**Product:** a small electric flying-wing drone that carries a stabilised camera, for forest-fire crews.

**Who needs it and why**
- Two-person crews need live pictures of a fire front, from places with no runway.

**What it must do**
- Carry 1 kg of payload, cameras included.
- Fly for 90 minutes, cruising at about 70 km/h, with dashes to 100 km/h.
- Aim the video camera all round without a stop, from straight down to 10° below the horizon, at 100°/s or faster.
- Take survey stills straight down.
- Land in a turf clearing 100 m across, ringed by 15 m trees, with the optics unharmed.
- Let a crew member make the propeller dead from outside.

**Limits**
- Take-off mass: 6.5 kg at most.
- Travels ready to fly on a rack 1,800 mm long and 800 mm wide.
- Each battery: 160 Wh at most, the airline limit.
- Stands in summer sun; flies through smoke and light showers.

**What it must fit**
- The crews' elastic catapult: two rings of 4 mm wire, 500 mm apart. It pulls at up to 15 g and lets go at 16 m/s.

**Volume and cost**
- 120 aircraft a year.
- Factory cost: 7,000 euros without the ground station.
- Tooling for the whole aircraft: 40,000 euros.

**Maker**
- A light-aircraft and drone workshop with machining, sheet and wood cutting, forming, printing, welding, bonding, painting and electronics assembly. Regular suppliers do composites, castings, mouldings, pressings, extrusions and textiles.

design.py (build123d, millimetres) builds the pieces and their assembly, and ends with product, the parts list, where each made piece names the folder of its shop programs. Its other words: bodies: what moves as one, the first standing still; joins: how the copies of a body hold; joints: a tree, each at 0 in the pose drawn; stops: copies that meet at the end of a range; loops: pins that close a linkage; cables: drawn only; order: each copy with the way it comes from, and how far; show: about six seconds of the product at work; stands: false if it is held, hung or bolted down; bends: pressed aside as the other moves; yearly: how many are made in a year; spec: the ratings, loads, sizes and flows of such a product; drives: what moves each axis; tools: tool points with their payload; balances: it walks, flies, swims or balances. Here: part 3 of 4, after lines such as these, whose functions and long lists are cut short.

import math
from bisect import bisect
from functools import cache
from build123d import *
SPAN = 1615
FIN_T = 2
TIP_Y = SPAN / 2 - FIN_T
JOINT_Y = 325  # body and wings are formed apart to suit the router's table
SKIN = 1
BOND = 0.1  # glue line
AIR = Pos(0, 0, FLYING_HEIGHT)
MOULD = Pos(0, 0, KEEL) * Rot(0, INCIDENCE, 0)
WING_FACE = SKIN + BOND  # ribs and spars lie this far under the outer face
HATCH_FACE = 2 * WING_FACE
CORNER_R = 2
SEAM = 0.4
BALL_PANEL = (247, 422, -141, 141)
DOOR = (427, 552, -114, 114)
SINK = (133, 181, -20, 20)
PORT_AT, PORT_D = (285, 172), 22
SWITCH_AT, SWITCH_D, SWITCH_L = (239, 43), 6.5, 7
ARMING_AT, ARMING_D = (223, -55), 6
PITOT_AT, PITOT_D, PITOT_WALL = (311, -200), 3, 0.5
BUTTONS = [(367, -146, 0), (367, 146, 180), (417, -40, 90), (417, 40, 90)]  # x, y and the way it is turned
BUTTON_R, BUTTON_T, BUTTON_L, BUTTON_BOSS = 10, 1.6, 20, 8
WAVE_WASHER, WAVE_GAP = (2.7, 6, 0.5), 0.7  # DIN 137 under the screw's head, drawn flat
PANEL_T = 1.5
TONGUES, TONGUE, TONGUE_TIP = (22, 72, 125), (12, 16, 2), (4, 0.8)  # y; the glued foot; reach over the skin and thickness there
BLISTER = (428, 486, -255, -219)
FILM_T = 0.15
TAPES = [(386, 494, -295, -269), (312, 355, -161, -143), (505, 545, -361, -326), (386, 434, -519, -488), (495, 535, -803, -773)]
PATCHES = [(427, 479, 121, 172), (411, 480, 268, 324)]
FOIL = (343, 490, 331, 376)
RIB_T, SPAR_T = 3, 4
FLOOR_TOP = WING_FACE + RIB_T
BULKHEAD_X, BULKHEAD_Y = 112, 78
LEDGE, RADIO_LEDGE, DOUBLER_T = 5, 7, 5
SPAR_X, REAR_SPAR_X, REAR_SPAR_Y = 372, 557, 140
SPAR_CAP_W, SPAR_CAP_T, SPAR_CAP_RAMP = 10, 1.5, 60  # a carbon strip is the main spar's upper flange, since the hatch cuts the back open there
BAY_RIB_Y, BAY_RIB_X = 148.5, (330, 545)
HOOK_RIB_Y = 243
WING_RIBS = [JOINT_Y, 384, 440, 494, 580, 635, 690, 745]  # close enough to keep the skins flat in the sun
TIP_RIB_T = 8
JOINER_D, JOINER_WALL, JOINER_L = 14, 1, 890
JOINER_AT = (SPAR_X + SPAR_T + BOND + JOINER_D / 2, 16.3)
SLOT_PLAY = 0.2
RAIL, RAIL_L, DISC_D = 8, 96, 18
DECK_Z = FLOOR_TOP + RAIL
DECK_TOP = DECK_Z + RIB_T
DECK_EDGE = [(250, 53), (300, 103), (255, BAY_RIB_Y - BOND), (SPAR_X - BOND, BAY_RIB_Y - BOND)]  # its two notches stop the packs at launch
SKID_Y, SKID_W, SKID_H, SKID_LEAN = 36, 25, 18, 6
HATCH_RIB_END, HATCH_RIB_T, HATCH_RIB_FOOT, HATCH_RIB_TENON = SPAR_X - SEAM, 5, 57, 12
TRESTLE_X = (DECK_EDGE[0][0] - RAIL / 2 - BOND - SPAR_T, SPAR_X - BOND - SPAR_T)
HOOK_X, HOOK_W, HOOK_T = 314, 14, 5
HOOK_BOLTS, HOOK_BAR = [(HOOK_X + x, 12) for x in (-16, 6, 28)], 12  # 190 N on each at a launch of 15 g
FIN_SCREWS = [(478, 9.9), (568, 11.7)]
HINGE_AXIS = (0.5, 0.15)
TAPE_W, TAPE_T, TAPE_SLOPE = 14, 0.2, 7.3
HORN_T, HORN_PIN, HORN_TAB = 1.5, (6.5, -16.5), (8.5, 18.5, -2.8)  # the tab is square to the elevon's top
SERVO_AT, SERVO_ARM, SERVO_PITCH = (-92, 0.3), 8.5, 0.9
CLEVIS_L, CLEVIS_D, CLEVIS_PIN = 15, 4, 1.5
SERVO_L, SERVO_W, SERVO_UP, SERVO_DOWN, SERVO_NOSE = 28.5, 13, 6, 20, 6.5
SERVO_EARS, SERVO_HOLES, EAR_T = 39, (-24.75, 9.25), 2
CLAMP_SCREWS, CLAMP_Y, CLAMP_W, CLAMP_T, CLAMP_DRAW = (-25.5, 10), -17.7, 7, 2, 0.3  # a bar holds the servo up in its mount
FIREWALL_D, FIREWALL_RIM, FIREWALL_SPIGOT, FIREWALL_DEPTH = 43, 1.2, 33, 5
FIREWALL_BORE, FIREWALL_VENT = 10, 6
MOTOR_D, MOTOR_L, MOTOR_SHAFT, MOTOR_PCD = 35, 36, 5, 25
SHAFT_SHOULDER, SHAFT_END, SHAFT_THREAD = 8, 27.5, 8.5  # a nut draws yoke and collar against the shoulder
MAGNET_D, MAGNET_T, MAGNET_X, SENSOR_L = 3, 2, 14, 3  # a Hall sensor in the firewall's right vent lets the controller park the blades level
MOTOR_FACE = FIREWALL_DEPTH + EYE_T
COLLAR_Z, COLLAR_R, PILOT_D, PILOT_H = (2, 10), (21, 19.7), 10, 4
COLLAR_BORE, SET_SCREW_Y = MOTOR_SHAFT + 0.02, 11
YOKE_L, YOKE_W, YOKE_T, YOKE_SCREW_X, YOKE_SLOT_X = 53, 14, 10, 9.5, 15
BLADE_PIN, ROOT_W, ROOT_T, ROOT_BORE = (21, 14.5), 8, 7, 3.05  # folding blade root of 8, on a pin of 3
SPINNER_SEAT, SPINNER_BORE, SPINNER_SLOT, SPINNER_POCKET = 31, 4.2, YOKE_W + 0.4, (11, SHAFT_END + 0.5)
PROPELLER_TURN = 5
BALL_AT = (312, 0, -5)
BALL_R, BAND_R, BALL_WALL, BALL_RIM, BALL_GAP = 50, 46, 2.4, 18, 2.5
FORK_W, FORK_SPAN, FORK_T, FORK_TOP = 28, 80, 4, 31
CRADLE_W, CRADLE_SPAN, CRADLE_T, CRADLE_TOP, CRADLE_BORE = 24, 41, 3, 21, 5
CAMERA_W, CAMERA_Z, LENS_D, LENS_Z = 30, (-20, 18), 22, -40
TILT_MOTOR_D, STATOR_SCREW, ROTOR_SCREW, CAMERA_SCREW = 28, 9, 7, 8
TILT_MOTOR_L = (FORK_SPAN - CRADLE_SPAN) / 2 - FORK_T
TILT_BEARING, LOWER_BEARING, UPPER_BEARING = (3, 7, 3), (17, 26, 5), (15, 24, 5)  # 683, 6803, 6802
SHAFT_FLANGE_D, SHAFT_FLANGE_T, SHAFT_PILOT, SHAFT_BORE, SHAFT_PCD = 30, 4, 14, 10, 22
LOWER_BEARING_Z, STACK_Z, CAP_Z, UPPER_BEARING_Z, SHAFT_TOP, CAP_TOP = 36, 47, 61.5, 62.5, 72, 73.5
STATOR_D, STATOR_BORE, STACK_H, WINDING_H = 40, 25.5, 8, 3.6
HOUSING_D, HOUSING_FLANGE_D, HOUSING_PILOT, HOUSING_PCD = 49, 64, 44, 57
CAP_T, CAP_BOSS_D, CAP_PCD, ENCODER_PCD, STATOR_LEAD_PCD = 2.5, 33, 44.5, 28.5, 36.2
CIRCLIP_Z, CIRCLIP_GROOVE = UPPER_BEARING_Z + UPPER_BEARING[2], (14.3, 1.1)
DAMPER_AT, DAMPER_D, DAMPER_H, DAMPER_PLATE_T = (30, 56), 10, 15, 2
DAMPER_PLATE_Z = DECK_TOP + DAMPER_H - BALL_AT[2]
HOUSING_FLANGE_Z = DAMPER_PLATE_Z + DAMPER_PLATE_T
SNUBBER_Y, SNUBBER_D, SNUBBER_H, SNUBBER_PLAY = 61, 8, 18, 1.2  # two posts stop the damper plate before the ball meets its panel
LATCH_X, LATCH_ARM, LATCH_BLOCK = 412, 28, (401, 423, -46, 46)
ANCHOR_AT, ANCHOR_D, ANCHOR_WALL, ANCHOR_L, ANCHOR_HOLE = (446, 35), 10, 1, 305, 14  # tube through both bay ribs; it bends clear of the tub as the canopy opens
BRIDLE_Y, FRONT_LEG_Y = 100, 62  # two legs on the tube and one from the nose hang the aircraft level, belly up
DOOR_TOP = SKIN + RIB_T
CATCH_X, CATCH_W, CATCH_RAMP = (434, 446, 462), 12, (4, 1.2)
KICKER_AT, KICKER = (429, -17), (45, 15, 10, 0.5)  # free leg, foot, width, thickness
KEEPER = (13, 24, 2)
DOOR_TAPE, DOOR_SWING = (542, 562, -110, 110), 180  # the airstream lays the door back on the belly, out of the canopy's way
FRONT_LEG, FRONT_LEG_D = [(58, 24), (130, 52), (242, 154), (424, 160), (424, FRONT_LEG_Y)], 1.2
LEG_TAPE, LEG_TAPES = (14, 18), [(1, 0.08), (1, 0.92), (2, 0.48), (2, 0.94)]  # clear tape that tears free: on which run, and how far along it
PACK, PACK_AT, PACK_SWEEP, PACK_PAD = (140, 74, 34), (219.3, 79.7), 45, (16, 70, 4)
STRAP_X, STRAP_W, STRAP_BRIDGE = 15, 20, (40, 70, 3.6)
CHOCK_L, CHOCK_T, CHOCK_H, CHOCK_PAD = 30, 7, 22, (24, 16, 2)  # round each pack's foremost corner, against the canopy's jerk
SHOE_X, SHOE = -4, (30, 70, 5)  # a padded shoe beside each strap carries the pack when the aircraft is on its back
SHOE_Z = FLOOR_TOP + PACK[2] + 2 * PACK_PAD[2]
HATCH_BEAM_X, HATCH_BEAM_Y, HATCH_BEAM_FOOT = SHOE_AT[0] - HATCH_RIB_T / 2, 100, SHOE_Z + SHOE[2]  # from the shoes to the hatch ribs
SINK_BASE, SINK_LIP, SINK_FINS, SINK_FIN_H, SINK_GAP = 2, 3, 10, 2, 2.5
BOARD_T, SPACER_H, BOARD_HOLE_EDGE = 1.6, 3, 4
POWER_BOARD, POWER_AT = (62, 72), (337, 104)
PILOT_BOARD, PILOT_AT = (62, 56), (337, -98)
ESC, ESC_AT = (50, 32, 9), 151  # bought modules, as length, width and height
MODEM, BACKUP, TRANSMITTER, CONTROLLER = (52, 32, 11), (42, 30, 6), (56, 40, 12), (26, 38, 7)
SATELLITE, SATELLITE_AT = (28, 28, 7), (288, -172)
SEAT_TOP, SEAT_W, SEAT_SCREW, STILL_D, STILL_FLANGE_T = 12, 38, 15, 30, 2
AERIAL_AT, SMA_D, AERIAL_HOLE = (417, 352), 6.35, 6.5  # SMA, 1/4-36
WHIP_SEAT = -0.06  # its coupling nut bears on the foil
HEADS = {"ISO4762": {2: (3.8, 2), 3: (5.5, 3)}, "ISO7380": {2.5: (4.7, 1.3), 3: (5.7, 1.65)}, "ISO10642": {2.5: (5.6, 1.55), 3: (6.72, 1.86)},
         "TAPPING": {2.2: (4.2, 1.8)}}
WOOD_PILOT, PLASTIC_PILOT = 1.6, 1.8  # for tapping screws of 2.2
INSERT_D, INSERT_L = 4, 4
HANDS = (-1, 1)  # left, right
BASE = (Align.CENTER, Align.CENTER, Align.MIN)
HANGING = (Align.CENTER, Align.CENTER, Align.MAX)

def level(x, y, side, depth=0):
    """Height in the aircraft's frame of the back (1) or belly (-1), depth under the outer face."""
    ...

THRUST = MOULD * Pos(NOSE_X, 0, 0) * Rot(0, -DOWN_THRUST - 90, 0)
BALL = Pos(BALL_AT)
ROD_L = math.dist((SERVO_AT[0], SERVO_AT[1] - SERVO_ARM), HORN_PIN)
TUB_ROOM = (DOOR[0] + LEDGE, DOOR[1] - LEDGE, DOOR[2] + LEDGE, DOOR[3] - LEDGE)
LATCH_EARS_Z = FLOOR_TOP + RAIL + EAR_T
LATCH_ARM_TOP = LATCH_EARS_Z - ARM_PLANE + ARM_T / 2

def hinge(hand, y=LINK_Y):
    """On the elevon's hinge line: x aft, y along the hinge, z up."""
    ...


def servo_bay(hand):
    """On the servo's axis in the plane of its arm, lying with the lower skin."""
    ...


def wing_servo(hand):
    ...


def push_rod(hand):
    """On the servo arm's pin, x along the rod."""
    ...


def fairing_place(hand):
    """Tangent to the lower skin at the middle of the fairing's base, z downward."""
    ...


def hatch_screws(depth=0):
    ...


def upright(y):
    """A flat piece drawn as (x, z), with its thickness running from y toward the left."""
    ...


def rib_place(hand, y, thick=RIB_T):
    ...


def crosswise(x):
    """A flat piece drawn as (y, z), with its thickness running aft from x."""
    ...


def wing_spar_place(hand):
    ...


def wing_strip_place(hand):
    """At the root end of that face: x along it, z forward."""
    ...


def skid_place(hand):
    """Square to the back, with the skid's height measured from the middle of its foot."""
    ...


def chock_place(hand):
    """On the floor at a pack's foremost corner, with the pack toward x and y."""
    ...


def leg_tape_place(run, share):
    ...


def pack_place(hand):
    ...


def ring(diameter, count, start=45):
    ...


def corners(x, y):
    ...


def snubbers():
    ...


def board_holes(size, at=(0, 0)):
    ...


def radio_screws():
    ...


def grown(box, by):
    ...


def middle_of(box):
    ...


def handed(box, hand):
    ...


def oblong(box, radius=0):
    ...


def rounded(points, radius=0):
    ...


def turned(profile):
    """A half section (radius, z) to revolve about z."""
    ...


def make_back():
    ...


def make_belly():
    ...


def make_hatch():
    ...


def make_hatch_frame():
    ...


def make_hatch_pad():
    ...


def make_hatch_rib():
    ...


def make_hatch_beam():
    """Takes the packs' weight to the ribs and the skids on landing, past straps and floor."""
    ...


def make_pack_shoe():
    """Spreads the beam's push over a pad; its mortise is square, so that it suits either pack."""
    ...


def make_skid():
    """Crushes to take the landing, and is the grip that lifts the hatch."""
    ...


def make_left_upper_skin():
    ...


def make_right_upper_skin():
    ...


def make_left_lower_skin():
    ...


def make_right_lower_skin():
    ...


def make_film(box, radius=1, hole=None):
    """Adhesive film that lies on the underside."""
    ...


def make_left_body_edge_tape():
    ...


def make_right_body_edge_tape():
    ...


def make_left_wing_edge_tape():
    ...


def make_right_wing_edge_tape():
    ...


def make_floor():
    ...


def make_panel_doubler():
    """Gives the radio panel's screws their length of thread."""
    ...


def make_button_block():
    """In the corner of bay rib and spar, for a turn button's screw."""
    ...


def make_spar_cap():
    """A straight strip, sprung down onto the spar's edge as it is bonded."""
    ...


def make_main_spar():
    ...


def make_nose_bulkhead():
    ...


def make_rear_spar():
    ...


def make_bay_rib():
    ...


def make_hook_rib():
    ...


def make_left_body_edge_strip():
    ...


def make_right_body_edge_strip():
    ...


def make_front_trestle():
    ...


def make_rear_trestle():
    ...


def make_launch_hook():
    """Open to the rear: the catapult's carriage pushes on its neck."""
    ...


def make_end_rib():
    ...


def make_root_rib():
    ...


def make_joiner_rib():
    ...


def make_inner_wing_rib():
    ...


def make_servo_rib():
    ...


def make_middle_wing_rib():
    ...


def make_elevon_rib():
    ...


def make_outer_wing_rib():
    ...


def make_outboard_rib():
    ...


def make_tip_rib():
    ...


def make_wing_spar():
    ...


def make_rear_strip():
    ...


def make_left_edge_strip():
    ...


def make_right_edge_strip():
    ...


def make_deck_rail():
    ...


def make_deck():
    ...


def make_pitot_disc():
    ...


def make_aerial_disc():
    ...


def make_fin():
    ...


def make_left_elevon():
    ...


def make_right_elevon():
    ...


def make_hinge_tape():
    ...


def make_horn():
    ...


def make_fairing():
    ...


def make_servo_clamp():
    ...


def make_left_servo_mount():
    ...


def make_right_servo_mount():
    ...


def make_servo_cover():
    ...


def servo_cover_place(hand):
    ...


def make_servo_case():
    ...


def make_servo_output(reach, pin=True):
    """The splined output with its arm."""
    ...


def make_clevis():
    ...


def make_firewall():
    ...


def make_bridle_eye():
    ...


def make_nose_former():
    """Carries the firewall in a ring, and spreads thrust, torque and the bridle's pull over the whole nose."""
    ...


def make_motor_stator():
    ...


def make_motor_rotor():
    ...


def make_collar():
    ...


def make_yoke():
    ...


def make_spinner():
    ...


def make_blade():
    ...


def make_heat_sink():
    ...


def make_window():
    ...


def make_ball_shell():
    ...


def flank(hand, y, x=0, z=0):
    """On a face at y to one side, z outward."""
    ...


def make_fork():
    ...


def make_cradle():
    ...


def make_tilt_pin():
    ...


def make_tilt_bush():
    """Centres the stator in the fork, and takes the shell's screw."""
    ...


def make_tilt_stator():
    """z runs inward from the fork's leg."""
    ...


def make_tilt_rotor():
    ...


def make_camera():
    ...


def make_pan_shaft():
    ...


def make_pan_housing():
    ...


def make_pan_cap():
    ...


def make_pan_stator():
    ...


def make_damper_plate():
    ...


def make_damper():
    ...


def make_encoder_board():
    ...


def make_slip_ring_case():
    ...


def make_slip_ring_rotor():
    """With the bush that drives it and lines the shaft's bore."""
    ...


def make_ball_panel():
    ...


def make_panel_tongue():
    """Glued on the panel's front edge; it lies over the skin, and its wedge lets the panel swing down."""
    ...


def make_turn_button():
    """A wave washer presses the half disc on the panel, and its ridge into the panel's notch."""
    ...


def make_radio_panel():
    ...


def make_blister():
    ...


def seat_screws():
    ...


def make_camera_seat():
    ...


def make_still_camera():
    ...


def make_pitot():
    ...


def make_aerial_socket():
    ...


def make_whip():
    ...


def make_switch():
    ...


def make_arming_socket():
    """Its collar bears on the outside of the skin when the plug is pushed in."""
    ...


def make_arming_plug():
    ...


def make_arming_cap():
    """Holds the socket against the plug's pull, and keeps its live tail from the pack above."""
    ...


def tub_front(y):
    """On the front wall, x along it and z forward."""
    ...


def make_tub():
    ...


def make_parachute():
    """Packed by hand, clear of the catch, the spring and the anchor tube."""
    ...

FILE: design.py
def make_parachute_door():
    with BuildPart() as door:
        with BuildSketch():
            add(oblong(grown(DOOR, -SEAM), CORNER_R))
            add(oblong((DOOR[0] - 5, DOOR[0] + 7, FRONT_LEG_Y - 1.5, FRONT_LEG_Y + 1.5), 1.4), mode=Mode.SUBTRACT)  # for the bridle's front leg
        extrude(amount=SKIN)
    return door.part


def make_door_frame():
    """Keeps the door flat against the spring and the packed canopy."""
    leg, foot, width, _ = KICKER
    (x, y), front = KICKER_AT, DOOR[0]
    with BuildPart() as frame:
        with BuildSketch():
            add(oblong(grown(TUB_ROOM, -1.5), LEDGE))
            add([oblong(handed((455, 530, 34, 92), hand), LEDGE) for hand in HANDS], mode=Mode.SUBTRACT)
            add([oblong(box, 1) for box in ((front, CATCH_X[1], y, 24), (front, x + leg + foot + 1, y - width / 2 - 1, y + width / 2 + 1),
                                            (front, CATCH_X[1], FRONT_LEG_Y - 3, FRONT_LEG_Y + 3))], mode=Mode.SUBTRACT)
        extrude(amount=RIB_T)
    return frame.part


def make_spring_keeper():
    """Bridges the frame's slot, and holds the spring's foot down."""
    with BuildPart() as keeper:
        Box(*KEEPER, align=BASE)
        Box(KEEPER[0], KICKER[2], RIB_T - KICKER[3], align=HANGING)
    return keeper.part


def make_door_tape():
    with BuildPart() as tape:
        extrude(oblong(DOOR_TAPE), amount=TAPE_T)
    return tape.part


def make_leg_tape():
    """Over the bridle's front leg, which runs along x."""
    (long, wide), high = LEG_TAPE, FRONT_LEG_D + BOND
    line = [(-wide / 2, 0), (-2 * high, 0), (-high / 3, high), (high / 3, high), (2 * high, 0), (wide / 2, 0)]
    with BuildPart() as tape:
        with BuildSketch(Plane.YZ):
            add(rounded(line + [(y, z + FILM_T) for y, z in line[::-1]]))
        extrude(amount=long / 2, both=True)
    return tape.part


def make_door_catch():
    """The arm comes in under its lip by a ramp, which draws the door shut."""
    (lip, post, tail), (run, rise) = CATCH_X, CATCH_RAMP
    under, top = LATCH_ARM_TOP + 0.02, DOOR_TOP + 3.5
    with BuildPart() as catch:
        extrude(rounded([(lip, under), (post - 1, under), (post - 1, DOOR_TOP), (tail, DOOR_TOP), (tail, DOOR_TOP + 1.5), (post + 4, top), (lip, top)]), amount=CATCH_W)
        extrude(Plane.YZ.offset(lip) * rounded([(under, 0), (under + rise, 0), (under, run)]), amount=post - 1 - lip, mode=Mode.SUBTRACT)
    return catch.part


def make_latch_block():
    with BuildPart() as block:
        with BuildSketch():
            add(oblong(LATCH_BLOCK, CORNER_R))
            add(oblong(grown((LATCH_X - SERVO_W / 2, LATCH_BLOCK[1], SERVO_NOSE - SERVO_L, SERVO_NOSE), SLOT_PLAY)), mode=Mode.SUBTRACT)
            with Locations(*((LATCH_X, y) for y in SERVO_HOLES), *(button[:2] for button in BUTTONS[2:])):
                Circle(PLASTIC_PILOT / 2, mode=Mode.SUBTRACT)
        extrude(amount=RAIL)
    return block.part


def kicker_angle():
    return math.asin((FLOOR_TOP - SKIN - KICKER[3]) / KICKER[0])


def make_kicker():
    """A leaf spring on the door; its tip presses on the tub's flange and throws the door into the airstream."""
    leg, foot, width, thick = KICKER
    tip = (-leg * math.cos(kicker_angle()), leg * math.sin(kicker_angle()))
    with BuildPart() as kicker:
        with BuildSketch(Plane.XZ):
            with BuildLine():
                FilletPolyline((foot, thick / 2), (0, thick / 2), (tip[0], tip[1] + thick / 2), radius=4.5 * thick)
            trace(line_width=thick)
        extrude(amount=width / 2, both=True)
    return kicker.part


# ---- Supply, boards and bought units

def make_board(size):
    with BuildPart() as board:
        with BuildSketch():
            RectangleRounded(*size, CORNER_R)
            with Locations(*board_holes(size)):
                Circle(1.6, mode=Mode.SUBTRACT)
        extrude(amount=BOARD_T)
    return board.part


def make_power_board():
    return make_board(POWER_BOARD)


def make_autopilot_board():
    return make_board(PILOT_BOARD)


def make_pack():
    with BuildPart() as pack:
        Box(*PACK, align=BASE)
        fillet(pack.edges(), 2)
    return pack.part


def make_pack_pad():
    with BuildPart() as pad:
        Box(*PACK_PAD, align=BASE)
    return pad.part


def make_pack_chock():
    face, back = -CHOCK_PAD[2], -CHOCK_PAD[2] - CHOCK_T
    with BuildPart() as chock:
        with BuildSketch():
            add(oblong((back, CHOCK_L, back, CHOCK_L), CORNER_R))
            add(oblong((face, 2 * CHOCK_L, face, 2 * CHOCK_L), CORNER_R), mode=Mode.SUBTRACT)
        extrude(amount=CHOCK_H)
        chamfer(chock.faces().sort_by(Axis.Z)[-1].edges(), 1)
    return chock.part


def make_chock_pad():
    with BuildPart() as pad:
        Box(*CHOCK_PAD, align=BASE)
    return pad.part


def make_strap():
    high = PACK_PAD[2] + PACK[2]
    with BuildPart() as strap:
        with BuildSketch(Plane.YZ):
            add(oblong((-PACK[1] / 2 - 1, PACK[1] / 2 + 1, 0, high + 1), 3))
            add(oblong((-PACK[1] / 2, PACK[1] / 2, 1, high), 2), mode=Mode.SUBTRACT)
        extrude(amount=STRAP_W / 2, both=True)
    return strap.part


def make_strap_bridge():
    """The strap runs under it, so that its pull doesn't peel a glue line."""
    with BuildPart() as bridge:
        Box(*STRAP_BRIDGE, align=BASE)
        Box(STRAP_W + 1, STRAP_BRIDGE[1], 1.4, align=BASE, mode=Mode.SUBTRACT)
    return bridge.part


def make_module(length, width, height):
    """A bought board with its shielded parts."""
    with BuildPart() as module:
        with BuildSketch():
            RectangleRounded(length, width, 1.5)
        extrude(amount=BOARD_T)
        Box(length * 0.75, width * 0.8, height, align=BASE)
    return module.part


def make_ring(bore, outside, height):
    with BuildPart() as part:
        Cylinder(outside / 2, height, align=BASE)
        if bore:
            Cylinder(bore / 2, height, align=BASE, mode=Mode.SUBTRACT)
    return part.part


def make_plug(outside, length, bore=0):
    """An insert, set screw or threaded rod, from its top face down."""
    with BuildPart() as part:
        Cylinder(outside / 2, length, align=HANGING)
        if bore:
            Cylinder(bore / 2, length, align=HANGING, mode=Mode.SUBTRACT)
    return part.part


def make_bearing_ring(size, inner):
    bore, outside, width = size
    middle = bore + 0.32 * (outside - bore)
    return make_ring(bore, middle, width) if inner else make_ring(middle + 0.06, outside, width)


def make_circlip():
    with BuildPart() as clip:
        add(make_ring(CIRCLIP_GROOVE[0], 18.6, 1))
        Box(12, 2.5, 2, align=(Align.MIN, Align.CENTER, Align.CENTER), mode=Mode.SUBTRACT)
    return clip.part


@cache
def make_screw(kind, d, length):
    head, high = HEADS[kind][d]
    point = [(0, -length), (0.1 * d, -length), (d / 2, 0.8 * d - length)] if kind == "TAPPING" else [(0, -length), (0.4 * d, -length), (d / 2, 0.1 * d - length)]
    crown = {"ISO4762": [(d / 2, 0), (head / 2, 0), (head / 2, high), (0, high)],
             "ISO10642": [(d / 2, -high), (head / 2, 0), (0, 0)],
             "ISO7380": [(d / 2, 0), (head / 2, 0), (head / 2, 0.2 * high), (0.4 * head, 0.65 * high), (0.25 * head, high), (0, high)],
             "TAPPING": [(d / 2, 0), (head / 2, 0), (head / 2, 0.55 * high), (0.33 * head, high), (0, high)]}[kind]
    with BuildPart() as screw:
        revolve(turned(point + crown), Axis.Z)
        with BuildSketch(Plane.XY.offset(crown[-1][1])):
            if kind == "TAPPING":
                Rectangle(0.55 * head, 0.12 * head)
                Rectangle(0.12 * head, 0.55 * head)
            else:
                RegularPolygon(0.33 * d, 6, major_radius=False)
        extrude(amount=-0.55 * high, mode=Mode.SUBTRACT)
    return screw.part


def make_nut(d, flats, height, crown=0):
    with BuildPart() as nut:
        with BuildSketch():
            RegularPolygon(flats / 2, 6, major_radius=False)
        extrude(amount=height)
        if crown:
            Cylinder(flats / 2 - 0.25, crown, align=BASE)
        Hole(d / 2)
    return nut.part


# ---- Assembly

LATCH_SERVO = Pos(LATCH_X, 0, LATCH_EARS_Z) * Rot(0, 0, 90) * Rot(180, 0, 0)
DOWNWARD = Rot(180, 0, 0)
TILT_MOTOR = BALL * flank(1, FORK_T - FORK_SPAN / 2)
ROTOR = THRUST * Rot(0, 0, PROPELLER_TURN)
BLADES = [ROTOR * Rot(0, 0, turn) * Pos(BLADE_PIN[0], 0, BLADE_PIN[1]) for turn in (0, 180)]
RAILS = [Pos(310, hand * (BAY_RIB_Y - RAIL / 2 - BOND), FLOOR_TOP) for hand in HANDS] + [Pos(DECK_EDGE[0][0], 0, FLOOR_TOP) * Rot(0, 0, 90)]
BOARD_Z = DECK_TOP + SPACER_H
PACK_PADS = [pack_place(hand) * Pos(x, 0, 0) for hand in HANDS for x in (-55, 55)] + [pack_place(hand) * Pos(SHOE_X, 0, PACK_PAD[2] + PACK[2]) for hand in HANDS]
CHOCK_PADS = [Pos(CHOCK_L / 2, 0, CHOCK_H - CHOCK_PAD[1] / 2 - 1) * upright(0), Pos(0, CHOCK_L / 2, CHOCK_H - CHOCK_PAD[1] / 2 - 1) * crosswise(-CHOCK_PAD[2])]
BOARD_SCREWS = board_holes(POWER_BOARD, POWER_AT) + board_holes(PILOT_BOARD, PILOT_AT)
BUTTON_Z = WING_FACE - PANEL_T - BUTTON_T
AERIAL_Z = level(*AERIAL_AT, -1, WING_FACE + 0.05)
ROD_STUD, ROD_ENDS = 80, (Pos(), Pos(ROD_L, 0, 0) * Rot(0, 0, 180))
MODEM_AT, BACKUP_AT = tub_front(78), tub_front(-73)
ESC_X = [ESC_AT + way * ESC[0] * 0.375 for way in HANDS]
CONTROLLER_TOP = BALL_AT[2] + HOUSING_FLANGE_Z + CONTROLLER[2]
STATOR_LEAD = ring(STATOR_LEAD_PCD, 1, 135)[0]

if __name__ == "__main__":
    WING, NOSE, HUB, GIMBAL = AIR * MOULD, AIR * THRUST, AIR * ROTOR, AIR * BALL
    assembly = Compound(children=[
        WING * make_belly(),  # Belly skin-1
        WING * make_back(),  # Back skin-1
        WING * make_hatch(),  # Top hatch-1
        WING * make_hatch_frame(),  # Hatch frame-1
        *[AIR * upright(hand * SKID_Y + HATCH_RIB_T / 2) * make_hatch_rib() for hand in HANDS],  # Hatch rib
        AIR * crosswise(HATCH_BEAM_X) * make_hatch_beam(),  # Hatch beam-1
        *[AIR * pack_place(hand) * Pos(SHOE_X, 0, SHOE_Z - FLOOR_TOP) * make_pack_shoe() for hand in HANDS],  # Pack shoe
        *[AIR * skid_place(hand) * make_skid() for hand in HANDS],  # Landing skid
        AIR * crosswise(TRESTLE_X[0]) * make_front_trestle(),  # Front trestle-1
        AIR * crosswise(TRESTLE_X[1]) * make_rear_trestle(),  # Rear trestle-1
        WING * make_left_body_edge_strip(),  # Left body edge strip-1
        WING * make_right_body_edge_strip(),  # Right body edge strip-1
        WING * make_left_body_edge_tape(),  # Left body edge tape-1
        WING * make_right_body_edge_tape(),  # Right body edge tape-1
        *[WING * at * make_hatch_pad() for at in hatch_screws(HATCH_FACE + BOND)],  # Hatch pad
        *[WING * at * make_plug(INSERT_D, INSERT_L, 3) for at in hatch_screws(HATCH_FACE + BOND)],  # Hatch insert
        *[WING * at * make_screw("ISO7380", 3, 6) for at in hatch_screws()],  # Hatch screw
        AIR * Pos(0, 0, WING_FACE) * make_floor(),  # Floor-1
        AIR * Pos(0, 0, FLOOR_TOP) * make_panel_doubler(),  # Panel doubler-1
        *[AIR * Pos(x, y, FLOOR_TOP) * Rot(0, 0, turn) * make_button_block() for x, y, turn in BUTTONS[:2]],  # Button block
        AIR * crosswise(SPAR_X) * make_main_spar(),  # Main spar-1
        AIR * crosswise(SPAR_X) * make_spar_cap(),  # Spar cap-1
        AIR * crosswise(REAR_SPAR_X + BOND) * make_rear_spar(),  # Rear spar-1
        AIR * crosswise(BULKHEAD_X) * make_nose_bulkhead(),  # Nose bulkhead-1
        *[AIR * rib_place(hand, BAY_RIB_Y) * make_bay_rib() for hand in HANDS],  # Bay rib
        *[AIR * rib_place(hand, HOOK_RIB_Y) * make_hook_rib() for hand in HANDS],  # Hook rib
        *[AIR * rib_place(hand, HOOK_RIB_Y + RIB_T, HOOK_T) * make_launch_hook() for hand in HANDS],  # Launch hook
        *[AIR * flank(hand, HOOK_RIB_Y + RIB_T + HOOK_T, *at) * make_screw("ISO4762", 3, 14) for hand in HANDS for at in HOOK_BOLTS],  # Hook bolt
        *[AIR * flank(-hand, -HOOK_RIB_Y, *at) * make_ring(3.2, 9, 0.8) for hand in HANDS for at in HOOK_BOLTS],  # Hook washer
        *[AIR * flank(-hand, 0.8 - HOOK_RIB_Y, *at) * make_nut(3, 5.5, 2.4, 4) for hand in HANDS for at in HOOK_BOLTS],  # Hook nut

        *[AIR * rib_place(hand, JOINT_Y - RIB_T) * make_end_rib() for hand in HANDS],  # End rib
        AIR * flank(1, -JOINER_L / 2, *JOINER_AT) * make_ring(JOINER_D - 2 * JOINER_WALL, JOINER_D, JOINER_L),  # Joiner tube-1
        *[AIR * at * make_deck_rail() for at in RAILS],  # Deck rail
        AIR * Pos(0, 0, DECK_Z) * make_deck(),  # Deck-1

        WING * make_left_lower_skin(),  # Left lower skin-1
        WING * make_right_lower_skin(),  # Right lower skin-1
        WING * make_left_upper_skin(),  # Left upper skin-1
        WING * make_right_upper_skin(),  # Right upper skin-1
        *[AIR * wing_spar_place(hand) * make_wing_spar() for hand in HANDS],  # Wing spar
        *[AIR * rib_place(hand, WING_RIBS[0]) * make_root_rib() for hand in HANDS],  # Root rib
        *[AIR * rib_place(hand, WING_RIBS[1]) * make_joiner_rib() for hand in HANDS],  # Joiner rib
        *[AIR * rib_place(hand, WING_RIBS[2]) * make_inner_wing_rib() for hand in HANDS],  # Inner wing rib
        *[AIR * rib_place(hand, WING_RIBS[3]) * make_servo_rib() for hand in HANDS],  # Servo rib
        *[AIR * rib_place(hand, WING_RIBS[4]) * make_middle_wing_rib() for hand in HANDS],  # Middle wing rib
        *[AIR * rib_place(hand, WING_RIBS[5]) * make_elevon_rib() for hand in HANDS],  # Elevon rib
        *[AIR * rib_place(hand, WING_RIBS[6]) * make_outer_wing_rib() for hand in HANDS],  # Outer wing rib
        *[AIR * rib_place(hand, WING_RIBS[7]) * make_outboard_rib() for hand in HANDS],  # Outboard rib
        WING * wing_strip_place(-1) * make_left_edge_strip(),  # Left edge strip-1
        WING * wing_strip_place(1) * make_right_edge_strip(),  # Right edge strip-1
        WING * make_left_wing_edge_tape(),  # Left wing edge tape-1
        WING * make_right_wing_edge_tape(),  # Right wing edge tape-1
        *[AIR * rib_place(hand, TIP_Y - TIP_RIB_T, TIP_RIB_T) * make_tip_rib() for hand in HANDS],  # Tip rib
        *[AIR * hinge(hand, (JOINT_Y + RIB_T + TIP_Y - TIP_RIB_T - 0.5) / 2) * make_rear_strip() for hand in HANDS],  # Rear strip
        *[AIR * flank(hand, TIP_Y, *at) * make_plug(INSERT_D, INSERT_L, 3) for hand in HANDS for at in FIN_SCREWS],  # Fin insert
        *[AIR * rib_place(hand, TIP_Y, FIN_T) * make_fin() for hand in HANDS],  # Fin
        *[AIR * flank(hand, SPAN / 2, *at) * make_ring(3.2, 9, 0.8) for hand in HANDS for at in FIN_SCREWS],  # Fin washer
        *[AIR * flank(hand, SPAN / 2 + 0.8, *at) * make_screw("ISO7380", 3, 8) for hand in HANDS for at in FIN_SCREWS],  # Fin screw
        AIR * hinge(-1) * make_left_elevon(),  # Left elevon-1
        AIR * hinge(1) * make_right_elevon(),  # Right elevon-1
        *[AIR * hinge(hand, (JOINT_Y + TIP_Y) / 2) * Pos(HINGE_AXIS[0], 0, 0.02) * Rot(0, TAPE_SLOPE, 0) * make_hinge_tape() for hand in HANDS],  # Hinge tape
        *[AIR * hinge(hand) * upright(HORN_T / 2) * make_horn() for hand in HANDS],  # Horn
        *[AIR * fairing_place(hand) * make_fairing() for hand in HANDS],  # Rod fairing
        AIR * servo_bay(-1) * make_left_servo_mount(),  # Left servo mount-1
        AIR * servo_bay(1) * make_right_servo_mount(),  # Right servo mount-1
        *[AIR * servo_cover_place(hand) * make_servo_cover() for hand in HANDS],  # Servo cover
        *[AIR * wing_servo(hand) * make_servo_case() for hand in HANDS],  # Elevon servo
        *[AIR * wing_servo(hand) * Rot(0, 0, hand * (90 + SERVO_PITCH)) * make_servo_output(SERVO_ARM) for hand in HANDS],  # Elevon servo arm
        *[AIR * servo_bay(hand) * Pos(0, hand * CLAMP_Y, -SERVO_W / 2 - CLAMP_T) * make_servo_clamp() for hand in HANDS],  # Servo clamp
        *[AIR * servo_bay(hand) * Pos(x, hand * CLAMP_Y, -SERVO_W / 2 - CLAMP_T) * DOWNWARD * make_screw("TAPPING", 2.2, 9.5) for hand in HANDS for x in CLAMP_SCREWS],  # Servo screw
        *[AIR * push_rod(hand) * Pos((ROD_L + ROD_STUD) / 2, 0, 0) * Rot(0, 90, 0) * make_plug(2, ROD_STUD) for hand in HANDS],  # Push rod
        *[AIR * push_rod(hand) * end * Pos(CLEVIS_L, 0, 0) * Rot(0, 90, 0) * Rot(0, 0, 30) * make_nut(2, 4, 1.6) for hand in HANDS for end in ROD_ENDS],  # Rod nut
        *[AIR * push_rod(hand) * end * make_clevis() for hand in HANDS for end in ROD_ENDS],  # Clevis
        *[AIR * push_rod(hand) * flank(1, -2.5, x) * make_ring(0, CLEVIS_PIN, 5) for hand in HANDS for x in (0, ROD_L)],  # Clevis pin

        NOSE * make_nose_former(),  # Nose former-1
        NOSE * make_firewall(),  # Firewall-1
        NOSE * Pos(0, MOTOR_PCD / 2, FIREWALL_RIM) * make_plug(FIREWALL_VENT - BOND, SENSOR_L),  # Parking sensor-1
        NOSE * Pos(0, 0, -MOTOR_FACE) * make_bridle_eye(),  # Bridle eye-1
        NOSE * Pos(0, 0, -MOTOR_FACE) * make_motor_stator(),  # Motor stator-1
        HUB * Pos(0, 0, -MOTOR_FACE) * make_motor_rotor(),  # Motor rotor-1
        *[NOSE * Pos(x, y, FIREWALL_RIM) * make_screw("ISO10642", 3, 12) for x, y in ring(MOTOR_PCD, 4)],  # Motor screw
        HUB * make_collar(),  # Collar-1
        *[HUB * Pos(way * MAGNET_X, 0, COLLAR_Z[0]) * make_ring(0, MAGNET_D, MAGNET_T) for way in HANDS],  # Parking magnet
        HUB * flank(1, MOTOR_SHAFT / 2 - 0.5 + 8, 0, sum(COLLAR_Z) / 2) * make_plug(3, 8),  # Set screw-1
        HUB * Pos(0, 0, COLLAR_Z[1]) * make_yoke(),  # Yoke-1
        *[HUB * Pos(way * YOKE_SCREW_X, 0, COLLAR_Z[1] + YOKE_T) * make_screw("ISO10642", 2.5, 16) for way in HANDS],  # Yoke screw
        *[AIR * at * make_blade() for at in BLADES],  # Blade
        *[AIR * at * flank(-1, YOKE_W / 2) * make_screw("ISO7380", 3, 20) for at in BLADES],  # Blade pin
        *[AIR * at * flank(1, YOKE_W / 2) * make_nut(3, 5.5, 2.4, 4) for at in BLADES],  # Blade nut
        HUB * Pos(0, 0, COLLAR_Z[1] + YOKE_T) * make_nut(MOTOR_SHAFT, 8, 4.7, 6.2),  # Propeller nut-1
        HUB * make_spinner(),  # Spinner-1
        HUB * Pos(0, 0, SPINNER_SEAT) * make_screw("ISO4762", 2, 10),  # Spinner screw-1
        AIR * Pos(*middle_of(SINK), WING_FACE) * make_heat_sink(),  # Heat sink-1
        AIR * Pos(ESC_AT, 0, WING_FACE + SINK_BASE) * make_module(*ESC),  # Motor controller-1

        *[AIR * Pos(BALL_AT[0] + x, y, DECK_TOP) * make_damper() for x, y in corners(*DAMPER_AT)],  # Damper
        *[AIR * Pos(BALL_AT[0] + x, y, DECK_Z) * DOWNWARD * make_screw("ISO7380", 3, 8) for x, y in corners(*DAMPER_AT)],  # Damper foot screw
        *[GIMBAL * Pos(x, y, HOUSING_FLANGE_Z) * make_screw("ISO7380", 3, 6) for x, y in corners(*DAMPER_AT)],  # Damper top screw
        GIMBAL * Pos(0, 0, DAMPER_PLATE_Z) * make_damper_plate(),  # Damper plate-1
        *[AIR * Pos(BALL_AT[0] + x, y, DECK_TOP) * make_ring(3, SNUBBER_D, SNUBBER_H) for x, y in snubbers()],  # Snubber post
        *[AIR * Pos(BALL_AT[0] + x, y, DECK_Z) * DOWNWARD * make_screw("ISO7380", 3, 12) for x, y in snubbers()],  # Snubber foot screw
        *[AIR * Pos(BALL_AT[0] + x, y, DECK_TOP + SNUBBER_H) * make_ring(3.2, 15, 1) for x, y in snubbers()],  # Snubber washer
        *[AIR * Pos(BALL_AT[0] + x, y, DECK_TOP + SNUBBER_H + 1) * make_screw("ISO7380", 3, 8) for x, y in snubbers()],  # Snubber top screw
        GIMBAL * Pos(-48, 0, HOUSING_FLANGE_Z) * make_module(*CONTROLLER),  # Ball controller-1
        GIMBAL * make_pan_housing(),  # Pan housing-1
        *[GIMBAL * Pos(x, y, DAMPER_PLATE_Z) * DOWNWARD * make_screw("ISO7380", 2.5, 6) for x, y in ring(HOUSING_PCD, 4)],  # Housing screw
        GIMBAL * Pos(0, 0, STACK_Z) * make_pan_stator(),  # Pan stator-1
        GIMBAL * Pos(0, 0, STACK_Z - 2) * make_ring(LOWER_BEARING[0], STATOR_BORE - 0.8, STACK_H + 4),  # Pan rotor-1
        GIMBAL * make_pan_shaft(),  # Pan shaft-1
        GIMBAL * Pos(0, 0, LOWER_BEARING_Z) * make_bearing_ring(LOWER_BEARING, True),  # Lower bearing inner-1
        GIMBAL * Pos(0, 0, LOWER_BEARING_Z) * make_bearing_ring(LOWER_BEARING, False),  # Lower bearing outer-1
        GIMBAL * Pos(0, 0, UPPER_BEARING_Z) * make_bearing_ring(UPPER_BEARING, True),  # Upper bearing inner-1
        GIMBAL * Pos(0, 0, UPPER_BEARING_Z) * make_bearing_ring(UPPER_BEARING, False),  # Upper bearing outer-1
        GIMBAL * make_pan_cap(),  # Pan cap-1
        *[GIMBAL * Pos(x, y, CAP_Z + CAP_T) * make_screw("ISO4762", 2, 6) for x, y in ring(CAP_PCD, 4, 0)],  # Cap screw
        GIMBAL * Pos(0, 0, CIRCLIP_Z + 0.05) * make_circlip(),  # Circlip-1
        GIMBAL * Pos(0, 0, SHAFT_TOP - 2.5) * make_ring(UPPER_BEARING[0] + 0.05, 22, 2.5),  # Encoder ring-1
        GIMBAL * Pos(0, 0, CAP_TOP) * make_encoder_board(),  # Encoder board-1
        *[GIMBAL * Pos(x, y, CAP_TOP + 1) * make_screw("ISO4762", 2, 5) for x, y in ring(ENCODER_PCD, 2, 90)],  # Encoder screw
        GIMBAL * Pos(0, 0, CAP_TOP + 1) * make_slip_ring_case(),  # Slip ring case-1
        GIMBAL * Pos(0, 0, CAP_TOP + 1) * make_slip_ring_rotor(),  # Slip ring rotor-1
        GIMBAL * make_fork(),  # Fork-1
        *[GIMBAL * Pos(x, y, FORK_TOP - FORK_T) * DOWNWARD * make_screw("ISO10642", 2.5, 8) for x, y in ring(SHAFT_PCD, 4)],  # Fork screw
        AIR * TILT_MOTOR * make_tilt_stator(),  # Tilt stator-1
        AIR * TILT_MOTOR * make_tilt_rotor(),  # Tilt rotor-1
        *[GIMBAL * flank(-1, FORK_SPAN / 2, z=way * STATOR_SCREW) * make_screw("ISO10642", 2.5, 8) for way in HANDS],  # Tilt stator screw
        *[GIMBAL * flank(1, CRADLE_T - CRADLE_SPAN / 2, x=way * ROTOR_SCREW) * make_screw("ISO7380", 2.5, 6) for way in HANDS],  # Tilt rotor screw
        GIMBAL * make_cradle(),  # Cradle-1
        GIMBAL * flank(1, CRADLE_SPAN / 2 - TILT_BEARING[2]) * make_bearing_ring(TILT_BEARING, True),  # Tilt bearing inner-1
        GIMBAL * flank(1, CRADLE_SPAN / 2 - TILT_BEARING[2]) * make_bearing_ring(TILT_BEARING, False),  # Tilt bearing outer-1
        GIMBAL * flank(-1, -FORK_SPAN / 2) * make_tilt_pin(),  # Tilt pin-1
        GIMBAL * flank(1, -FORK_SPAN / 2) * make_tilt_bush(),  # Tilt bush-1
        GIMBAL * make_camera(),  # Video camera-1
        *[GIMBAL * Pos(0, way * CAMERA_SCREW, CRADLE_TOP) * make_screw("ISO10642", 2.5, 8) for way in HANDS],  # Camera screw
        GIMBAL * flank(1, CRADLE_SPAN / 2, 0, 13) * make_module(14, 12, 2.6),  # Ball gyro-1
        GIMBAL * make_ball_shell(),  # Ball shell-1
        GIMBAL * make_window(),  # Ball window-1
        *[GIMBAL * flank(hand, BALL_R) * make_screw("ISO10642", 3, 14) for hand in HANDS],  # Shell screw

        AIR * Pos(0, 0, WING_FACE - PANEL_T) * make_ball_panel(),  # Ball panel-1
        *[AIR * Pos(BALL_PANEL[0] + SEAM, hand * y, WING_FACE) * make_panel_tongue() for y in TONGUES for hand in HANDS],  # Panel tongue
        *[AIR * Pos(x, y, BUTTON_Z) * Rot(0, 0, turn) * make_turn_button() for x, y, turn in BUTTONS],  # Turn button
        *[AIR * Pos(x, y, BUTTON_Z) * DOWNWARD * make_ring(*WAVE_WASHER) for x, y, _ in BUTTONS],  # Button washer
        *[AIR * Pos(x, y, BUTTON_Z - WAVE_GAP) * DOWNWARD * make_screw("TAPPING", 2.2, 13) for x, y, _ in BUTTONS],  # Button screw
        AIR * Pos(0, 0, WING_FACE - SKIN) * make_radio_panel(),  # Radio panel-1
        *[AIR * Pos(x, y, WING_FACE - SKIN) * DOWNWARD * make_screw("TAPPING", 2.2, 9.5) for x, y in radio_screws()],  # Panel screw
        AIR * Pos(*middle_of(BLISTER), WING_FACE - SKIN) * DOWNWARD * make_blister(),  # Blister-1
        AIR * Pos(*middle_of(BLISTER), WING_FACE - SKIN) * DOWNWARD * make_module(32, 14, 7),  # Video aerial-1
        AIR * Pos(440, -205, WING_FACE) * make_module(*TRANSMITTER),  # Video transmitter-1
        AIR * Pos(*PORT_AT) * make_camera_seat(),  # Camera seat-1
        AIR * Pos(*PORT_AT, 4.5) * make_ring(0, 20, 1),  # Port glass-1
        AIR * Pos(*PORT_AT, SEAT_TOP) * make_still_camera(),  # Still camera-1
        *[AIR * Pos(*PORT_AT) * Pos(x, y, SEAT_TOP) * make_plug(INSERT_D, INSERT_L, 3) for x, y in seat_screws()],  # Seat insert
        *[AIR * Pos(*PORT_AT) * Pos(x, y, SEAT_TOP + STILL_FLANGE_T) * make_screw("ISO7380", 3, 6) for x, y in seat_screws()],  # Still camera screw
        AIR * Pos(*PITOT_AT) * make_pitot(),  # Pitot-1
        AIR * Pos(*PITOT_AT, WING_FACE) * make_pitot_disc(),  # Pitot disc-1
        AIR * Pos(*AERIAL_AT, AERIAL_Z) * make_aerial_disc(),  # Aerial disc-1
        AIR * Pos(*AERIAL_AT, AERIAL_Z + RIB_T) * make_aerial_socket(),  # Aerial socket-1
        AIR * Pos(*AERIAL_AT) * make_whip(),  # Whip aerial-1
        AIR * Pos(*SWITCH_AT) * make_switch(),  # Main switch-1
        AIR * Pos(*ARMING_AT) * make_arming_socket(),  # Arming socket-1
        AIR * Pos(*ARMING_AT) * make_arming_plug(),  # Arming plug-1
        AIR * Pos(*ARMING_AT, WING_FACE) * make_arming_cap(),  # Arming cap-1
        AIR * make_film(FOIL, 12, (AERIAL_AT, AERIAL_HOLE)),  # Ground foil-1
        AIR * make_film(TAPES[0]),  # Panel tape-1
        AIR * make_film(TAPES[1]),  # Bay tape-1
        AIR * make_film(TAPES[2]),  # Root tape-1
        AIR * make_film(TAPES[3]),  # Wing tape-1
        AIR * make_film(TAPES[4]),  # Tip tape-1
        AIR * make_film(PATCHES[0]),  # Inner patch-1
        AIR * make_film(PATCHES[1]),  # Outer patch-1

        AIR * Pos(0, 0, FLOOR_TOP) * make_tub(),  # Parachute tub-1
        AIR * Pos(0, 0, FLOOR_TOP) * make_parachute(),  # Parachute-1
        AIR * flank(1, -ANCHOR_L / 2, *ANCHOR_AT) * make_ring(ANCHOR_D - 2 * ANCHOR_WALL, ANCHOR_D, ANCHOR_L),  # Anchor tube-1
        AIR * make_parachute_door(),  # Parachute door-1
        AIR * Pos(0, 0, SKIN) * make_door_frame(),  # Door frame-1
        AIR * Pos(KICKER_AT[0] + KICKER[0] + KICKER[1] - KEEPER[0] / 2, KICKER_AT[1], DOOR_TOP) * make_spring_keeper(),  # Spring keeper-1
        AIR * Pos(0, 0, -TAPE_T) * make_door_tape(),  # Door tape-1
        *[AIR * leg_tape_place(*at) * make_leg_tape() for at in LEG_TAPES],  # Bridle tape
        AIR * upright(CATCH_W / 2) * make_door_catch(),  # Door catch-1
        AIR * Pos(KICKER_AT[0] + KICKER[0], KICKER_AT[1], SKIN) * make_kicker(),  # Kicker spring-1
        AIR * Pos(0, 0, FLOOR_TOP) * make_latch_block(),  # Latch block-1
        AIR * LATCH_SERVO * make_servo_case(),  # Latch servo-1
        AIR * LATCH_SERVO * Rot(0, 0, 90) * make_servo_output(LATCH_ARM, pin=False),  # Latch arm-1
        *[AIR * LATCH_SERVO * Pos(x, 0, 0) * DOWNWARD * make_screw("TAPPING", 2.2, 9.5) for x in SERVO_HOLES],  # Latch screw

        *[AIR * at * make_pack_pad() for at in PACK_PADS],  # Pack pad
        *[AIR * pack_place(hand) * Pos(0, 0, PACK_PAD[2]) * make_pack() for hand in HANDS],  # Battery pack
        *[AIR * chock_place(hand) * make_pack_chock() for hand in HANDS],  # Pack chock
        *[AIR * chock_place(hand) * at * make_chock_pad() for hand in HANDS for at in CHOCK_PADS],  # Chock pad
        *[AIR * pack_place(hand) * Pos(STRAP_X, 0, 0) * make_strap_bridge() for hand in HANDS],  # Strap bridge
        *[AIR * pack_place(hand) * Pos(STRAP_X, 0, 0) * make_strap() for hand in HANDS],  # Pack strap
        AIR * Pos(*POWER_AT, BOARD_Z) * make_power_board(),  # Power board-1
        AIR * Pos(*PILOT_AT, BOARD_Z) * make_autopilot_board(),  # Autopilot board-1
        *[AIR * Pos(x, y, DECK_TOP) * make_ring(3.2, 6, SPACER_H) for x, y in BOARD_SCREWS],  # Board spacer
        *[AIR * Pos(x, y, BOARD_Z + BOARD_T) * make_screw("ISO7380", 3, 12) for x, y in BOARD_SCREWS],  # Board screw
        *[AIR * Pos(x, y, DECK_Z) * DOWNWARD * make_nut(3, 5.5, 2.4, 4) for x, y in BOARD_SCREWS],  # Board nut
        AIR * MODEM_AT * make_module(*MODEM),  # Command modem-1
        AIR * BACKUP_AT * make_module(*BACKUP),  # Backup capacitor-1
        AIR * Pos(*SATELLITE_AT, WING_FACE) * make_module(*SATELLITE),  # Satellite receiver-1
    ])


# ---- Product

def spot(place, *at):
    return [round(v, 3) for v in (AIR * place * Pos(*at or (0, 0, 0))).position]


def heading(place, *way):
    return [round(v, 5) for v in (place * Pos(*way)).position - place.position]


def each(name, *numbers):
    """Copies 1 to n, or the two numbers' range."""
    first, last = numbers if len(numbers) > 1 else (1, *numbers)
    return [f"{name}-{i}" for i in range(first, last + 1)]


def one(*names):
    return [f"{name}-1" for name in names]


def made(name, material, finish, **more):
    return {name: {"folder": name.lower().replace(" ", "_"), "material": material, "finish": finish, **more}}


def unit(name, material, finish, grams, **more):
    return {"bought": name, "material": material, "finish": finish, "grams": grams, **more}


def tapped(d, holes, male=False, pitch=None):
    return [{"male": male, "d": d, "pitch": pitch or PITCH[d], "from": list(a), "to": list(b)} for a, b in holes]


def along_z(places, a, b):
    return [((x, y, a), (x, y, b)) for x, y in places]


def put(copies, way=None, travel=60, **more):
    copies = [copies] if isinstance(copies, str) else copies
    return {"put": copies, **({"from": list(way), "travel": travel} if way else {}), **more}


def group(name, *steps):
    return {"group": name, "steps": list(steps)}


def glued(piece, *others):
    return [[piece, other, "glue"] for other in others]


PITCH = {2: 0.4, 2.5: 0.45, 3: 0.5, 5: 0.8}
UP, DOWN, AFT, LEFT, RIGHT = (0, 0, 1), (0, 0, -1), (1, 0, 0), (0, -1, 0), (0, 1, 0)
FORWARD = heading(THRUST, 0, 0, 1)
SIDES = [(-1, 1, "left", "Left"), (1, 2, "right", "Right")]  # hand, copy, names
WHITE, BARE = "white plastic", "aluminium"
MOTOR = "brushless outrunner motor 3536, 450 KV, 700 W, 38 A for 30 s, shaft 5 with shoulder and M5 end"
SERVO = "metal-geared servo 28.5 x 13 x 31, 4.8 to 6 V, 0.75 N m at 6 V"
PAN_MOTOR = "frameless gimbal motor 40 x 8 with 12 V winding, bore 17, 0.1 N m"
TILT = "hollow-shaft gimbal motor 2208 with magnetic encoder, 12 V, 0.04 N m"
SLIP_RING = "capsule slip ring 8.5 mm, 12 ways, 1 A"
PATCH = "self-adhesive polyester film 0.15"
SHAFT_THREADS = along_z([(0, 0)], MOTOR_FACE + SHAFT_END, MOTOR_FACE + SHAFT_END - SHAFT_THREAD)

PIECES = {}
for name in ("Belly skin", "Back skin", "Top hatch", "Hatch frame", "Left lower skin", "Right lower skin", "Left upper skin", "Right upper skin", "Parachute tub",
             "Fin", "Ball panel", "Turn button", "Tip rib", "Rod fairing", "Ball shell", "Hatch pad", "Left servo mount", "Right servo mount", "Door catch", "Camera seat", "Latch block",
             "Spring keeper", "Strap bridge", "Panel doubler", "Button block", "Nose former", "Panel tongue", "Pack chock", "Arming cap", "Left body edge strip",
             "Right body edge strip"):
    PIECES |= made(name, "ASA", WHITE)
for name in ("Floor", "Main spar", "Rear spar", "Nose bulkhead", "Bay rib", "Hook rib", "End rib", "Deck", "Wing spar", "Root rib", "Inner wing rib", "Middle wing rib",
             "Outer wing rib", "Pitot disc", "Aerial disc", "Door frame", "Joiner rib", "Servo rib", "Elevon rib", "Outboard rib", "Hatch rib", "Front trestle", "Rear trestle",
             "Hatch beam", "Pack shoe"):
    PIECES |= made(name, "plywood", "plywood")
PIECES |= {
    **made("Servo cover", "ASA", "#dcdcd6 plastic"),
    **made("Parachute door", "ASA", "#bdbbbd plastic"),
    **made("Spinner", "acetal (POM)", "black plastic"),
    **made("Deck rail", "spruce", "spruce"),
    **made("Rear strip", "spruce", "spruce"),
    **made("Left edge strip", "spruce", "spruce"),
    **made("Right edge strip", "spruce", "spruce"),
    **made("Left elevon", "spruce", "white paint"),
    **made("Right elevon", "spruce", "white paint"),
    **made("Horn", "phenolic laminate", "#1f7a4d plastic"),
    **made("Damper plate", "aluminium 6061-T6", BARE),
    **made("Servo clamp", "phenolic laminate", "black plastic"),
    **made("Radio panel", "phenolic laminate", "#a98a62 plastic"),
    **made("Blister", "PETG", "clear"),
    **made("Ball window", "PC", "#15151a plastic"),
    **made("Launch hook", "aluminium 5052-H32", "white paint"),
    **made("Bridle eye", "aluminium 5052-H32", BARE),
    **made("Heat sink", "aluminium 6061-T6", "black anodised aluminium"),
    **made("Firewall", "aluminium 6061-T6", BARE),
    **made("Collar", "aluminium 6061-T6", BARE, threads=tapped(2.5, along_z([(way * YOKE_SCREW_X, 0) for way in HANDS], *COLLAR_Z[::-1]))
           + tapped(3, [((0, SET_SCREW_Y, sum(COLLAR_Z) / 2), (0, MOTOR_SHAFT / 2, sum(COLLAR_Z) / 2))])),
    **made("Yoke", "aluminium 7075-T6", BARE),
    **made("Pan housing", "aluminium 6061-T6", BARE),
    **made("Pan cap", "aluminium 6061-T6", BARE),
    **made("Pan shaft", "aluminium 6061-T6", BARE),
    **made("Tilt pin", "aluminium 7075-T6", BARE),
    **made("Tilt bush", "aluminium 7075-T6", BARE),
    **made("Fork", "aluminium 6063-T6", BARE),
    **made("Cradle", "aluminium 6063-T6", BARE),
    **made("Pitot", "brass C260", "brass"),
    **made("Kicker spring", "stainless spring steel 301", "stainless steel", flexible=True),
    **made("Pack pad", "foam", "dark grey foam"),
    **made("Chock pad", "foam", "dark grey foam"),
    **made("Landing skid", "foam", "white foam"),  # expanded polypropylene, which crushes at 0.3 N/mm2 and recovers
    **made("Power board", "FR4", "green"),
    **made("Autopilot board", "FR4", "green"),

    # Screws in metal threads have a nylon locking patch, which their names can't say
    "Hatch insert": {"bought": "INSERT M3x4"},
    "Seat insert": {"bought": "INSERT M3x4"},
    "Fin insert": {"bought": "INSERT M3x4"},
    "Hatch screw": {"bought": "ISO7380 M3x6"},
    "Damper top screw": {"bought": "ISO7380 M3x6"},
    "Damper foot screw": {"bought": "ISO7380 M3x8"},
    "Snubber foot screw": {"bought": "ISO7380 M3x12"},
    "Snubber top screw": {"bought": "ISO7380 M3x8"},
    "Fin screw": {"bought": "ISO7380 M3x8", "finish": "zinc steel"},
    "Shell screw": {"bought": "ISO10642 M3x14", "finish": "blackened steel"},
    "Blade pin": {"bought": "ISO7380 M3x20"},
    "Blade nut": {"bought": "ISO10511 M3"},
    "Propeller nut": {"bought": "ISO7040 M5"},
    "Parking magnet": {"bought": "MAGNET 3x2"},
    "Button washer": {"bought": "DIN137 M2.5", "finish": "blackened steel"},
    "Housing screw": {"bought": "ISO7380 M2.5x6"},
    "Tilt rotor screw": {"bought": "ISO7380 M2.5x6"},
    "Still camera screw": {"bought": "ISO7380 M3x6"},
    "Motor screw": {"bought": "ISO10642 M3x12"},
    "Yoke screw": {"bought": "ISO10642 M2.5x16"},
    "Fork screw": {"bought": "ISO10642 M2.5x8"},
    "Tilt stator screw": {"bought": "ISO10642 M2.5x8"},
    "Camera screw": {"bought": "ISO10642 M2.5x8"},
    "Hook bolt": {"bought": "ISO4762 M3x14"},
    "Spinner screw": {"bought": "ISO4762 M2x10", "finish": "blackened steel"},
    "Cap screw": {"bought": "ISO4762 M2x6"},
    "Encoder screw": {"bought": "ISO4762 M2x5"},
    "Set screw": {"bought": "ISO4026 M3x8", "finish": "blackened steel"},
    "Hook nut": {"bought": "ISO10511 M3"},
    "Rod nut": {"bought": "ISO4032 M2"},
    "Panel screw": {"bought": "TAPPING 2.2x9.5", "finish": "blackened steel"},
    "Button screw": {"bought": "TAPPING 2.2x13", "finish": "blackened steel"},
    "Servo screw": {"bought": "TAPPING 2.2x9.5"},
    "Latch screw": {"bought": "TAPPING 2.2x9.5"},
    "Board screw": {"bought": "ISO7380 M3x12"},
    "Board nut": {"bought": "ISO10511 M3"},
    "Push rod": {"bought": f"ROD M2x{ROD_STUD}"},
    "Clevis pin": unit("grooved pin DIN 1473 1.5 x 5", "steel", "steel", 0.07),
    "Lower bearing inner": {"bought": "BEARING 6803"},
    "Lower bearing outer": {"bought": "BEARING 6803"},
    "Upper bearing inner": {"bought": "BEARING 6802"},
    "Upper bearing outer": {"bought": "BEARING 6802"},
    "Tilt bearing inner": {"bought": "BEARING 683"},
    "Tilt bearing outer": {"bought": "BEARING 683"},
    "Hook washer": unit("large or penny washer ISO7093 M3, 9 x 0.8, zinc steel", "mild steel", "zinc steel", 0.35),
    "Fin washer": unit("large or penny washer ISO7093 M3, 9 x 0.8, zinc steel", "mild steel", "zinc steel", 0.35),
    "Snubber washer": unit("penny washer M3, 15 x 1, zinc steel", "mild steel", "zinc steel", 1.3),
    "Snubber post": unit("round standoff M3 x 18, outside 8, tapped through", "aluminium", BARE, 2.1, threads=tapped(3, [((0, 0, 0), (0, 0, SNUBBER_H))])),
    "Board spacer": unit("round spacer M3 x 3, bore 3.2, outside 6, nylon", "pa6", "natural white nylon", 0.07),
    "Circlip": unit("shaft circlip DIN 471 15 x 1, groove 14.3 x 1.1", "spring steel", "blackened spring steel", 0.7, flexible=True),
    "Joiner tube": unit(f"pultruded carbon tube 14 x 12, {JOINER_L} long", "carbon fibre", "black plastic", 56),
    "Anchor tube": unit(f"pultruded carbon tube 10 x 8, {ANCHOR_L} long", "carbon fibre", "black plastic", 13),
    "Spar cap": unit(f"pultruded carbon strip {SPAR_CAP_W} x {SPAR_CAP_T}, 651 long", "carbon fibre", "black plastic", 15),
    "Clevis": unit("nylon clevis M2, pin 1.5", "PA6", WHITE, 0.3, threads=tapped(2, [((CLEVIS_L, 0, 0), (CLEVIS_L - 6, 0, 0))])),
    "Hinge tape": unit("glass-fibre hinge tape 14 x 0.2", "PET", "#d9d9d9 plastic", 1.6, flexible=True),
    "Door tape": unit("glass-fibre hinge tape 20 x 0.2", "PET", "#e4e4e4 plastic", 1, flexible=True),
    **{f"{side} {part} edge tape": unit("glass-fibre seam tape 30 x 0.15", "PET", "#d9d9dc plastic", 2.6, flexible=True) for side in ("Left", "Right") for part in ("body", "wing")},
    "Bridle tape": unit("clear adhesive tape 18 x 0.15", "PET", "clear", 0.05, flexible=True),
    "Ground foil": unit("self-adhesive copper foil 45 wide", "copper", "copper", 3),
    **{name: unit(PATCH, "PET", "#c9c9cc plastic", 0.4) for name in ("Panel tape", "Bay tape", "Root tape", "Wing tape", "Tip tape")},
    **{name: unit(PATCH, "PET", "#e2dcda plastic", 0.6) for name in ("Inner patch", "Outer patch")},
    "Motor stator": unit(MOTOR, "steel", "black anodised aluminium", 85, threads=tapped(3, along_z(ring(MOTOR_PCD, 4), 0, -5))),
    "Motor rotor": unit(MOTOR, "steel", "steel", 62, threads=tapped(MOTOR_SHAFT, SHAFT_THREADS, male=True) + tapped(2, SHAFT_THREADS)),
    "Parking sensor": unit("Hall switch in a potted case 6 x 3, 5 V", "ABS", "black plastic", 0.3),
    "Motor controller": unit("brushless motor controller 6S, 50 A, with brake and propeller parking", "FR4", "black plastic", 42),
    "Blade": unit("folding propeller blade 12 x 8, root 8, pin 3", "carbon-filled nylon", "black plastic", 8),
    "Elevon servo": unit(SERVO, "PA6", "black plastic", 23),
    "Elevon servo arm": unit(SERVO, "PA6", WHITE, 2),
    "Latch servo": unit(SERVO, "PA6", "black plastic", 23),
    "Latch arm": unit(SERVO, "aluminium", BARE, 3),
    "Damper": unit("rubber buffer mount 10 x 15 M3, two tapped holes", "rubber", "black rubber", 2.5,
                   threads=tapped(3, [((0, 0, 0), (0, 0, 5.6)), ((0, 0, DAMPER_H), (0, 0, DAMPER_H - 5.6))])),
    "Pan stator": unit(PAN_MOTOR, "laminated silicon steel", "copper", 61),
    "Pan rotor": unit(PAN_MOTOR, "steel ring with neodymium magnets", "nickel", 22.4),
    "Encoder ring": unit("magnetic encoder pole ring 22 x 15", "ferrite", "dark grey plastic", 2),
    "Encoder board": unit("off-axis magnetic encoder board, 14 bit, 5 V", "FR4", "green", 3),
    "Slip ring case": unit(SLIP_RING, "ABS", "black plastic", 4),
    "Slip ring rotor": unit(SLIP_RING, "ABS", "black plastic", 1.5),
    "Tilt stator": unit(TILT, "steel", "black anodised aluminium", 24, threads=tapped(2.5, along_z([(0, way * STATOR_SCREW) for way in HANDS], 0, 5))),
    "Tilt rotor": unit(TILT, "steel", "black anodised aluminium", 16, threads=tapped(2.5, along_z([(way * ROTOR_SCREW, 0) for way in HANDS], TILT_MOTOR_L, TILT_MOTOR_L - 3.8))),
    "Video camera": unit("daylight block camera, 10 x zoom, 12 V 2.5 W", "aluminium", "black plastic", 95,
                         threads=tapped(2.5, along_z([(0, way * CAMERA_SCREW) for way in HANDS], CAMERA_Z[1], CAMERA_Z[1] - 6))),
    "Ball gyro": unit("three-axis gyro module, 5 V", "FR4", "green", 1),
    "Ball controller": unit("two-axis brushless gimbal controller, 12 V, 3 A", "FR4", "green", 9),
    "Still camera": unit("still camera module 20 MP with lens, 12 V 3 W", "aluminium", "black plastic", 85),
    "Port glass": unit("optical window 20 x 1", "glass", "clear", 0.8),
    "Video transmitter": unit("video transmitter 1.2 GHz, 12 V 5 W", "aluminium", BARE, 45),
    "Video aerial": unit("video aerial module 1.2 GHz", "FR4", "#d8d2b4 plastic", 4),
    "Command modem": unit("command radio modem 900 MHz, 5 V 3 W", "FR4", BARE, 24),
    "Satellite receiver": unit("satellite receiver with patch aerial, 5 V", "FR4", "#c8b48c plastic", 14),
    "Backup capacitor": unit("supercapacitor module 5.5 V 10 F with charge limiter", "FR4", "blue plastic", 14),
    "Aerial socket": unit("SMA bulkhead socket, 1/4-36", "brass", "gold", 3, threads=tapped(SMA_D, [((0, 0, 0), (0, 0, -9.5))], male=True, pitch=0.706)),
    "Whip aerial": unit("flexible whip aerial 900 MHz, SMA", "TPU", "black plastic", 9, threads=tapped(SMA_D, [((0, 0, WHIP_SEAT), (0, 0, WHIP_SEAT - 6))], pitch=0.706)),
    "Main switch": unit("latching push switch 8 x 8, 30 V 0.3 A", "PA6", "black plastic", 1.5),

    "Arming socket": unit("4 mm gold bullet socket 15 long, with collar, 50 A", "brass", "gold", 1.8),
